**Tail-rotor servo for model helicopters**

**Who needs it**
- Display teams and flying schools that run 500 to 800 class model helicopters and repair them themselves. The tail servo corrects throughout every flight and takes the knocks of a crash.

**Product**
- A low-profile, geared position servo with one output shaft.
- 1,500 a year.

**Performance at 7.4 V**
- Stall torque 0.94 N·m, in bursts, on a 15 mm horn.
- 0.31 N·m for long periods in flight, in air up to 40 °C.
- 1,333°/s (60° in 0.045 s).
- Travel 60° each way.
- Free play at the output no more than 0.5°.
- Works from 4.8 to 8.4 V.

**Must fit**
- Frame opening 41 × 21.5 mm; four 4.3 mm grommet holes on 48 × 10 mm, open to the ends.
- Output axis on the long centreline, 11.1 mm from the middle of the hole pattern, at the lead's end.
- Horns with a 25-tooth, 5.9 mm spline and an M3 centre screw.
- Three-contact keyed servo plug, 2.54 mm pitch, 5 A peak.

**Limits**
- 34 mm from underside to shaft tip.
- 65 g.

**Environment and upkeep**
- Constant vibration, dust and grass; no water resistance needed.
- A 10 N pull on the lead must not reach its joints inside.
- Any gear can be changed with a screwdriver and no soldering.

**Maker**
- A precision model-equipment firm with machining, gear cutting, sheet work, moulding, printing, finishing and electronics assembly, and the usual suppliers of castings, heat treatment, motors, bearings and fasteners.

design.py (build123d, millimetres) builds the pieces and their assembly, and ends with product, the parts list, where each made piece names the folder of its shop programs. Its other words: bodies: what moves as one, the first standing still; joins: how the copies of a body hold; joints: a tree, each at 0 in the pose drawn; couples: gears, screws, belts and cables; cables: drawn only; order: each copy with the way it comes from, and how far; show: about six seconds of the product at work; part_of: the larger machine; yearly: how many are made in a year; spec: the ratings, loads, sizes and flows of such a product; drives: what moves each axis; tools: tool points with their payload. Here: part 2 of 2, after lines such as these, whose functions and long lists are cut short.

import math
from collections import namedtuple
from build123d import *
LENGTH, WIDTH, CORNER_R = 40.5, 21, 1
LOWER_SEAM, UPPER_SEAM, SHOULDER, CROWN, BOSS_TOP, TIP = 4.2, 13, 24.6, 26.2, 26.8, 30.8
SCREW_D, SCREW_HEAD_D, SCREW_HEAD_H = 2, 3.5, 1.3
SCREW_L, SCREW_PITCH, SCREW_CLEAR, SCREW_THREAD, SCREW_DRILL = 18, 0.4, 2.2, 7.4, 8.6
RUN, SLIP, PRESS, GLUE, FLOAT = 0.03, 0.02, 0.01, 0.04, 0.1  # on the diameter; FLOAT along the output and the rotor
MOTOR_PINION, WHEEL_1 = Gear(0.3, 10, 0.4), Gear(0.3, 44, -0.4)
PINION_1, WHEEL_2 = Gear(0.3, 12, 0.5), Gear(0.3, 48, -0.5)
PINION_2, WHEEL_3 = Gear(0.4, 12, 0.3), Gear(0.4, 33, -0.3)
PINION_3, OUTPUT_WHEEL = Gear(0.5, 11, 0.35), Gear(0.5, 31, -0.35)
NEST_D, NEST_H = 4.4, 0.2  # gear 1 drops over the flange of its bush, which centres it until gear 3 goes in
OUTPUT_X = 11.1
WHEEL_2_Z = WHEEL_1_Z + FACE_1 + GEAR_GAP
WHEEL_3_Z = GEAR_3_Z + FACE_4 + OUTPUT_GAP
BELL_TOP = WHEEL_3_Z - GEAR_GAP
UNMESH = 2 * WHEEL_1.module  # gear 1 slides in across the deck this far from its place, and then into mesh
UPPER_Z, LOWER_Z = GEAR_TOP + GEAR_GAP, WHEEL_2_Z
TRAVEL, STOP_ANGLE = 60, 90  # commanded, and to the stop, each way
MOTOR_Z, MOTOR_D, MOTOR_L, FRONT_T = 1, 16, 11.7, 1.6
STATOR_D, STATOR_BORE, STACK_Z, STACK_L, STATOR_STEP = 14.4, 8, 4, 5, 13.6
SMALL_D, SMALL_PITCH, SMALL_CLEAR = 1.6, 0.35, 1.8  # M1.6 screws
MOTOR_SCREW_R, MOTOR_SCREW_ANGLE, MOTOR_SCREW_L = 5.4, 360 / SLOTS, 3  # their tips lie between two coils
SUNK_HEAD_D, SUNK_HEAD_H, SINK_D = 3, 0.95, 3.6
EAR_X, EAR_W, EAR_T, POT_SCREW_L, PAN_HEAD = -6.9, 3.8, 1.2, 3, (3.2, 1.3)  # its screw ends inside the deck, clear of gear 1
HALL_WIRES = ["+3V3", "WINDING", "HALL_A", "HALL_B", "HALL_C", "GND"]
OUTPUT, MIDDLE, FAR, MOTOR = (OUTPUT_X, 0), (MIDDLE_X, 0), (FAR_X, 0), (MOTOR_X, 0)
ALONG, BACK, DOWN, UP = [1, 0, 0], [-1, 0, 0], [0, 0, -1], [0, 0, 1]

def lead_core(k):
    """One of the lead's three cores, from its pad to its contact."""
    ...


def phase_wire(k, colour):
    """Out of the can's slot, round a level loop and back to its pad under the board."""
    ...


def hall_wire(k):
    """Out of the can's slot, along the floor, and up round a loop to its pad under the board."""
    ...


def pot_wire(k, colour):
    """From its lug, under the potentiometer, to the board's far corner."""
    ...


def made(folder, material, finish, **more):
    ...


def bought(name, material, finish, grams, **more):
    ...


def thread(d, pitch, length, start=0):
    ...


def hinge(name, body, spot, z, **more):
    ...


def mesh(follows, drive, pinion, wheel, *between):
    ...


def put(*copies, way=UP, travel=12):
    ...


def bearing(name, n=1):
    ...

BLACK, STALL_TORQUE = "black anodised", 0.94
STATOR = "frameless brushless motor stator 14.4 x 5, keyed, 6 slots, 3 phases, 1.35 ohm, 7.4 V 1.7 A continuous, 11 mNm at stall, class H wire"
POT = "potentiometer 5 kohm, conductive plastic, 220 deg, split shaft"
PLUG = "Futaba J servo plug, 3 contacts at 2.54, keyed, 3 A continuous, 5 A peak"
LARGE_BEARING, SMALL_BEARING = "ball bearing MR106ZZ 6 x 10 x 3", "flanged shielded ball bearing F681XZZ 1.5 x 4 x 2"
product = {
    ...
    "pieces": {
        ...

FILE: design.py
        "Control board": made("control_board", "FR4", "green plastic"),
        "Insulating sheet": made("insulating_sheet", "PET", "white plastic"),
        "Strain relief": made("strain_relief", "silicone", "black rubber"),
        "Motor stator": bought(STATOR, "steel", "steel", 2.8),
        "Motor winding": bought(STATOR, "copper", "copper", 1.3),
        "Motor rotor": bought("frameless brushless motor rotor, 4-pole samarium-cobalt ring magnet 7.6 x 1.9 x 6", "steel", "nickel", 2.1),
        "Rotor bearing inner ring": bought(SMALL_BEARING, "steel", "steel", 0.04),
        "Rotor bearing outer ring": bought(SMALL_BEARING, "steel", "steel", 0.12),
        "Upper bearing inner ring": bought(LARGE_BEARING, "steel", "steel", 0.25),
        "Upper bearing outer ring": bought(LARGE_BEARING, "steel", "steel", 0.45),
        "Lower bearing inner ring": bought(LARGE_BEARING, "steel", "steel", 0.25),
        "Lower bearing outer ring": bought(LARGE_BEARING, "steel", "steel", 0.45),
        "Case screw": bought(f"pan head screw JIS B1111 M2 x {SCREW_L}, cross recess", "steel", "blackened steel", 0.42, threads=thread(SCREW_D, SCREW_PITCH, SCREW_L)),
        "Motor screw": bought(f"countersunk screw ISO 7046 M1.6 x {MOTOR_SCREW_L}, cross recess", "steel", "zinc steel", 0.05, threads=thread(SMALL_D, SMALL_PITCH, MOTOR_SCREW_L, SUNK_HEAD_H)),
        "Potentiometer screw": {"bought": f"ISO7045 M1.6x{POT_SCREW_L}"},
        "Potentiometer body": bought(POT, "PBT-GF30", "black plastic", 0.7),
        "Potentiometer shaft": bought(POT, "acetal (POM)", "white plastic", 0.1),
        "Plug housing": bought(PLUG, "PA6", "black plastic", 0.25),
        "Plug contact": bought(PLUG, "brass", "gold", 0.08),
    },
    "bodies": {
        "case": [],
        "output": ["Output gear-1", "Upper bearing inner ring-1", "Lower bearing outer ring-1", "Potentiometer shaft-1"],
        "gear 3": ["Third pinion-1", "Third wheel-1"],
        "gear 2": ["Second pinion-1", "Second wheel-1"],
        "gear 1": ["First pinion-1", "First wheel-1"],
        "rotor": ["Rotor shaft-1", "Motor rotor-1", "Motor pinion-1", "Rotor bearing inner ring-1", "Rotor bearing inner ring-2"],
    },
    # stepped seams, shielded bearings and the strain relief keep dust out
    # every screw goes in with medium thread locker, and teeth and journals are greased; neither is listed
    "joins": [
        ["Dowel sleeve-1", "Middle case-1", "press"],
        ["Dowel sleeve-2", "Middle case-1", "press"],
        ["Third pinion-1", "Third wheel-1", "press"],
        ["Second pinion-1", "Second wheel-1", "press"],
        ["First pinion-1", "First wheel-1", "press"],
        ["Pin bush-1", "Middle case-1", "press"],
        ["Pin bush-2", "Middle case-1", "press"],
        ["Pin bush-3", "Top case-1", "press"],
        ["Pin bush-4", "Top case-1", "press"],
        ["Motor stator-1", "Motor can-1", "glue"],  # the motor is bonded with retaining compound for 175 C
        ["Motor end cap-1", "Motor can-1", "glue"],
        ["Hall board-1", "Motor end cap-1", "glue"],
        ["Rotor bearing outer ring-1", "Motor end cap-1", "glue"],
        ["Rotor bearing outer ring-2", "Motor can-1", "glue"],
        ["Motor rotor-1", "Rotor shaft-1", "glue"],
        # the motor pinion slides on its flatted shaft, between the shoulder and the bridge
        ["Control board-1", "Middle case-1", "glue"],  # dabs of silicone; peeled off, the board swings out on its wires
        ["Insulating sheet-1", "Bottom cover-1", "glue"],
    ],
    "joints": [
        hinge("output", "output", OUTPUT, UPPER_Z, range=[-TRAVEL, TRAVEL]),
        hinge("gear 3", "gear 3", MIDDLE, WHEEL_3_Z),
        hinge("gear 2", "gear 2", FAR, BELL_TOP),
        hinge("gear 1", "gear 1", MIDDLE, WHEEL_2_Z),
        hinge("rotor", "rotor", MOTOR, MOTOR_Z + STACK_Z + STACK_L / 2),
    ],
    "couples": [
        mesh("gear 3", "output", PINION_3, OUTPUT_WHEEL, "Third pinion-1", "Output gear-1"),
        mesh("gear 2", "gear 3", PINION_2, WHEEL_3, "Second pinion-1", "Third wheel-1"),
        mesh("gear 1", "gear 2", PINION_1, WHEEL_2, "First pinion-1", "Second wheel-1"),
        mesh("rotor", "gear 1", MOTOR_PINION, WHEEL_1, "Motor pinion-1", "First wheel-1"),
    ],
    # 2.2 mN m an ampere x 5 A x 136 gives 0.94 N m at 63 % efficiency; 30,300 rpm / 136 is 60 degrees in 0.045 s.
    # The rated third takes 1.7 A and makes 3.9 W of heat, which leaves by the can, the case and the tabs. A stall makes 34 W:
    # after half a second the measured current is cut back to 1.7 A, and further once the thermistor reads 120 C.
    # Once the command has stayed within 0.5 degrees for 30 s, the current is cut to 0.6 A until a new command comes.
    # In a stall on a 15 mm horn each output bearing takes 136 N at most; its static rating is 218 N.
    # The firmware, with the position loop and these limits, is left out
    "drives": [{"joint": "output", "by": ["Motor stator-1", "Motor rotor-1"], "rated": 0.31, "peak": STALL_TORQUE, "speed": 1333, "brake": False}],
    "tools": [{"on": "Output gear-1", "at": [OUTPUT_X, 0, TIP], "payload_kg": 2}],
    # Rails: VBAT, 7.4 V (4.8 to 8.4), 1.7 A rated and 5 A at most, from the helicopter's pack by the lead's middle core and a 7 A fuse on the control board, back by its ground core;
    #   VM, the same behind a 5 milliohm shunt, whose amplifier ends each pulse of the bridges at 5 A, in a stall or a reversal;
    #   +3V3, 20 mA, from the regulator on the control board, for the controller, the amplifier and the sensors.
    # Motor: three P/N half bridges on VM, by the three 24 AWG phase wires.
    # Hall sensors and winding thermistor: four controller inputs, by six wires (+3V3, thermistor, A, B, C, ground).
    # Potentiometer: the controller's converter, by three wires (+3V3, wiper, ground).
    # Command: the lead's third core, pulse or serial bus. No brake, fan or stop button: cutting the supply frees the motor.
    "cables": [
        *[lead_core(k) for k in (-1, 0, 1)],
        *[phase_wire(k, colour) for k, colour in enumerate(("red", "yellow", "blue"))],
        *[hall_wire(k) for k in range(len(HALL_WIRES))],
        *[pot_wire(k, colour) for k, colour in zip((-1, 0, 1), ("red", "yellow", "green"))],
    ],
    "order": [
        {"group": "rotor", "steps": [put("Rotor shaft-1"), put("Motor rotor-1")]},
        {"group": "end cap", "steps": [put("Motor end cap-1"), put(*bearing("Rotor", 1)), put("Hall board-1")]},
        {"group": "motor", "steps": [
            put("Motor can-1"), put(*bearing("Rotor", 2), way=DOWN), put("Motor stator-1", "Motor winding-1", way=DOWN),
            put("@rotor", way=DOWN, travel=16), put("@end cap", way=DOWN), put("Motor pinion-1")]},
        {"group": "gear 1", "steps": [put("First wheel-1"), put("First pinion-1")]},
        {"group": "gear 2", "steps": [put("Second wheel-1"), put("Second pinion-1")]},
        {"group": "gear 3", "steps": [put("Third wheel-1"), put("Third pinion-1", way=DOWN)]},
        {"group": "top", "steps": [put("Top case-1"), put("Pin bush-3", "Pin bush-4", way=DOWN)]},
        {"group": "cover", "steps": [put("Bottom cover-1"), put("Insulating sheet-1"), put("Strain relief-1")]},
        put("Middle case-1"),
        put("Pin bush-1", "Pin bush-2", "Dowel sleeve-1", "Dowel sleeve-2"),
        put("@motor", way=DOWN, travel=15),
        put("Motor screw-1", "Motor screw-2"),
        put("Potentiometer body-1", "Potentiometer shaft-1", way=DOWN, travel=22),
        put("Potentiometer screw-1", way=DOWN),
        # the lead, threaded through the relief and bonded in it, and the potentiometer's wires are soldered with the board outside;
        # the motor's wires hang down through the board's notch and are soldered last, on its open underside. Wires have no steps
        put("Control board-1", way=DOWN),
        {"put": ["@gear 1"], "path": [[0, 0, NEST_H + FLOAT / 2], [UNMESH, 0, 0], [0, -WIDTH, 0]]},
        put(*bearing("Lower")),
        put("Output gear-1"),
        put("@gear 2"),
        put("@gear 3", travel=15),
        put(*bearing("Upper")),
        put("@top", travel=20),
        put("@cover", way=DOWN),
        put(*[f"Case screw-{n}" for n in (1, 3, 2, 4)], way=DOWN, travel=22),
        put("Plug housing-1", *[f"Plug contact-{n}" for n in (1, 2, 3)]),
    ],
    "show": [{"move": {"output": angle}, "seconds": seconds} for angle, seconds in ((TRAVEL, 1.2), (-TRAVEL, 2), (20, 1), (-15, 0.6), (10, 0.6), (0, 0.6))],
    "spec": {"grams": 56, "volts": 7.4, "loads": [{"joint": "output", "newton_metres": STALL_TORQUE}]},
}
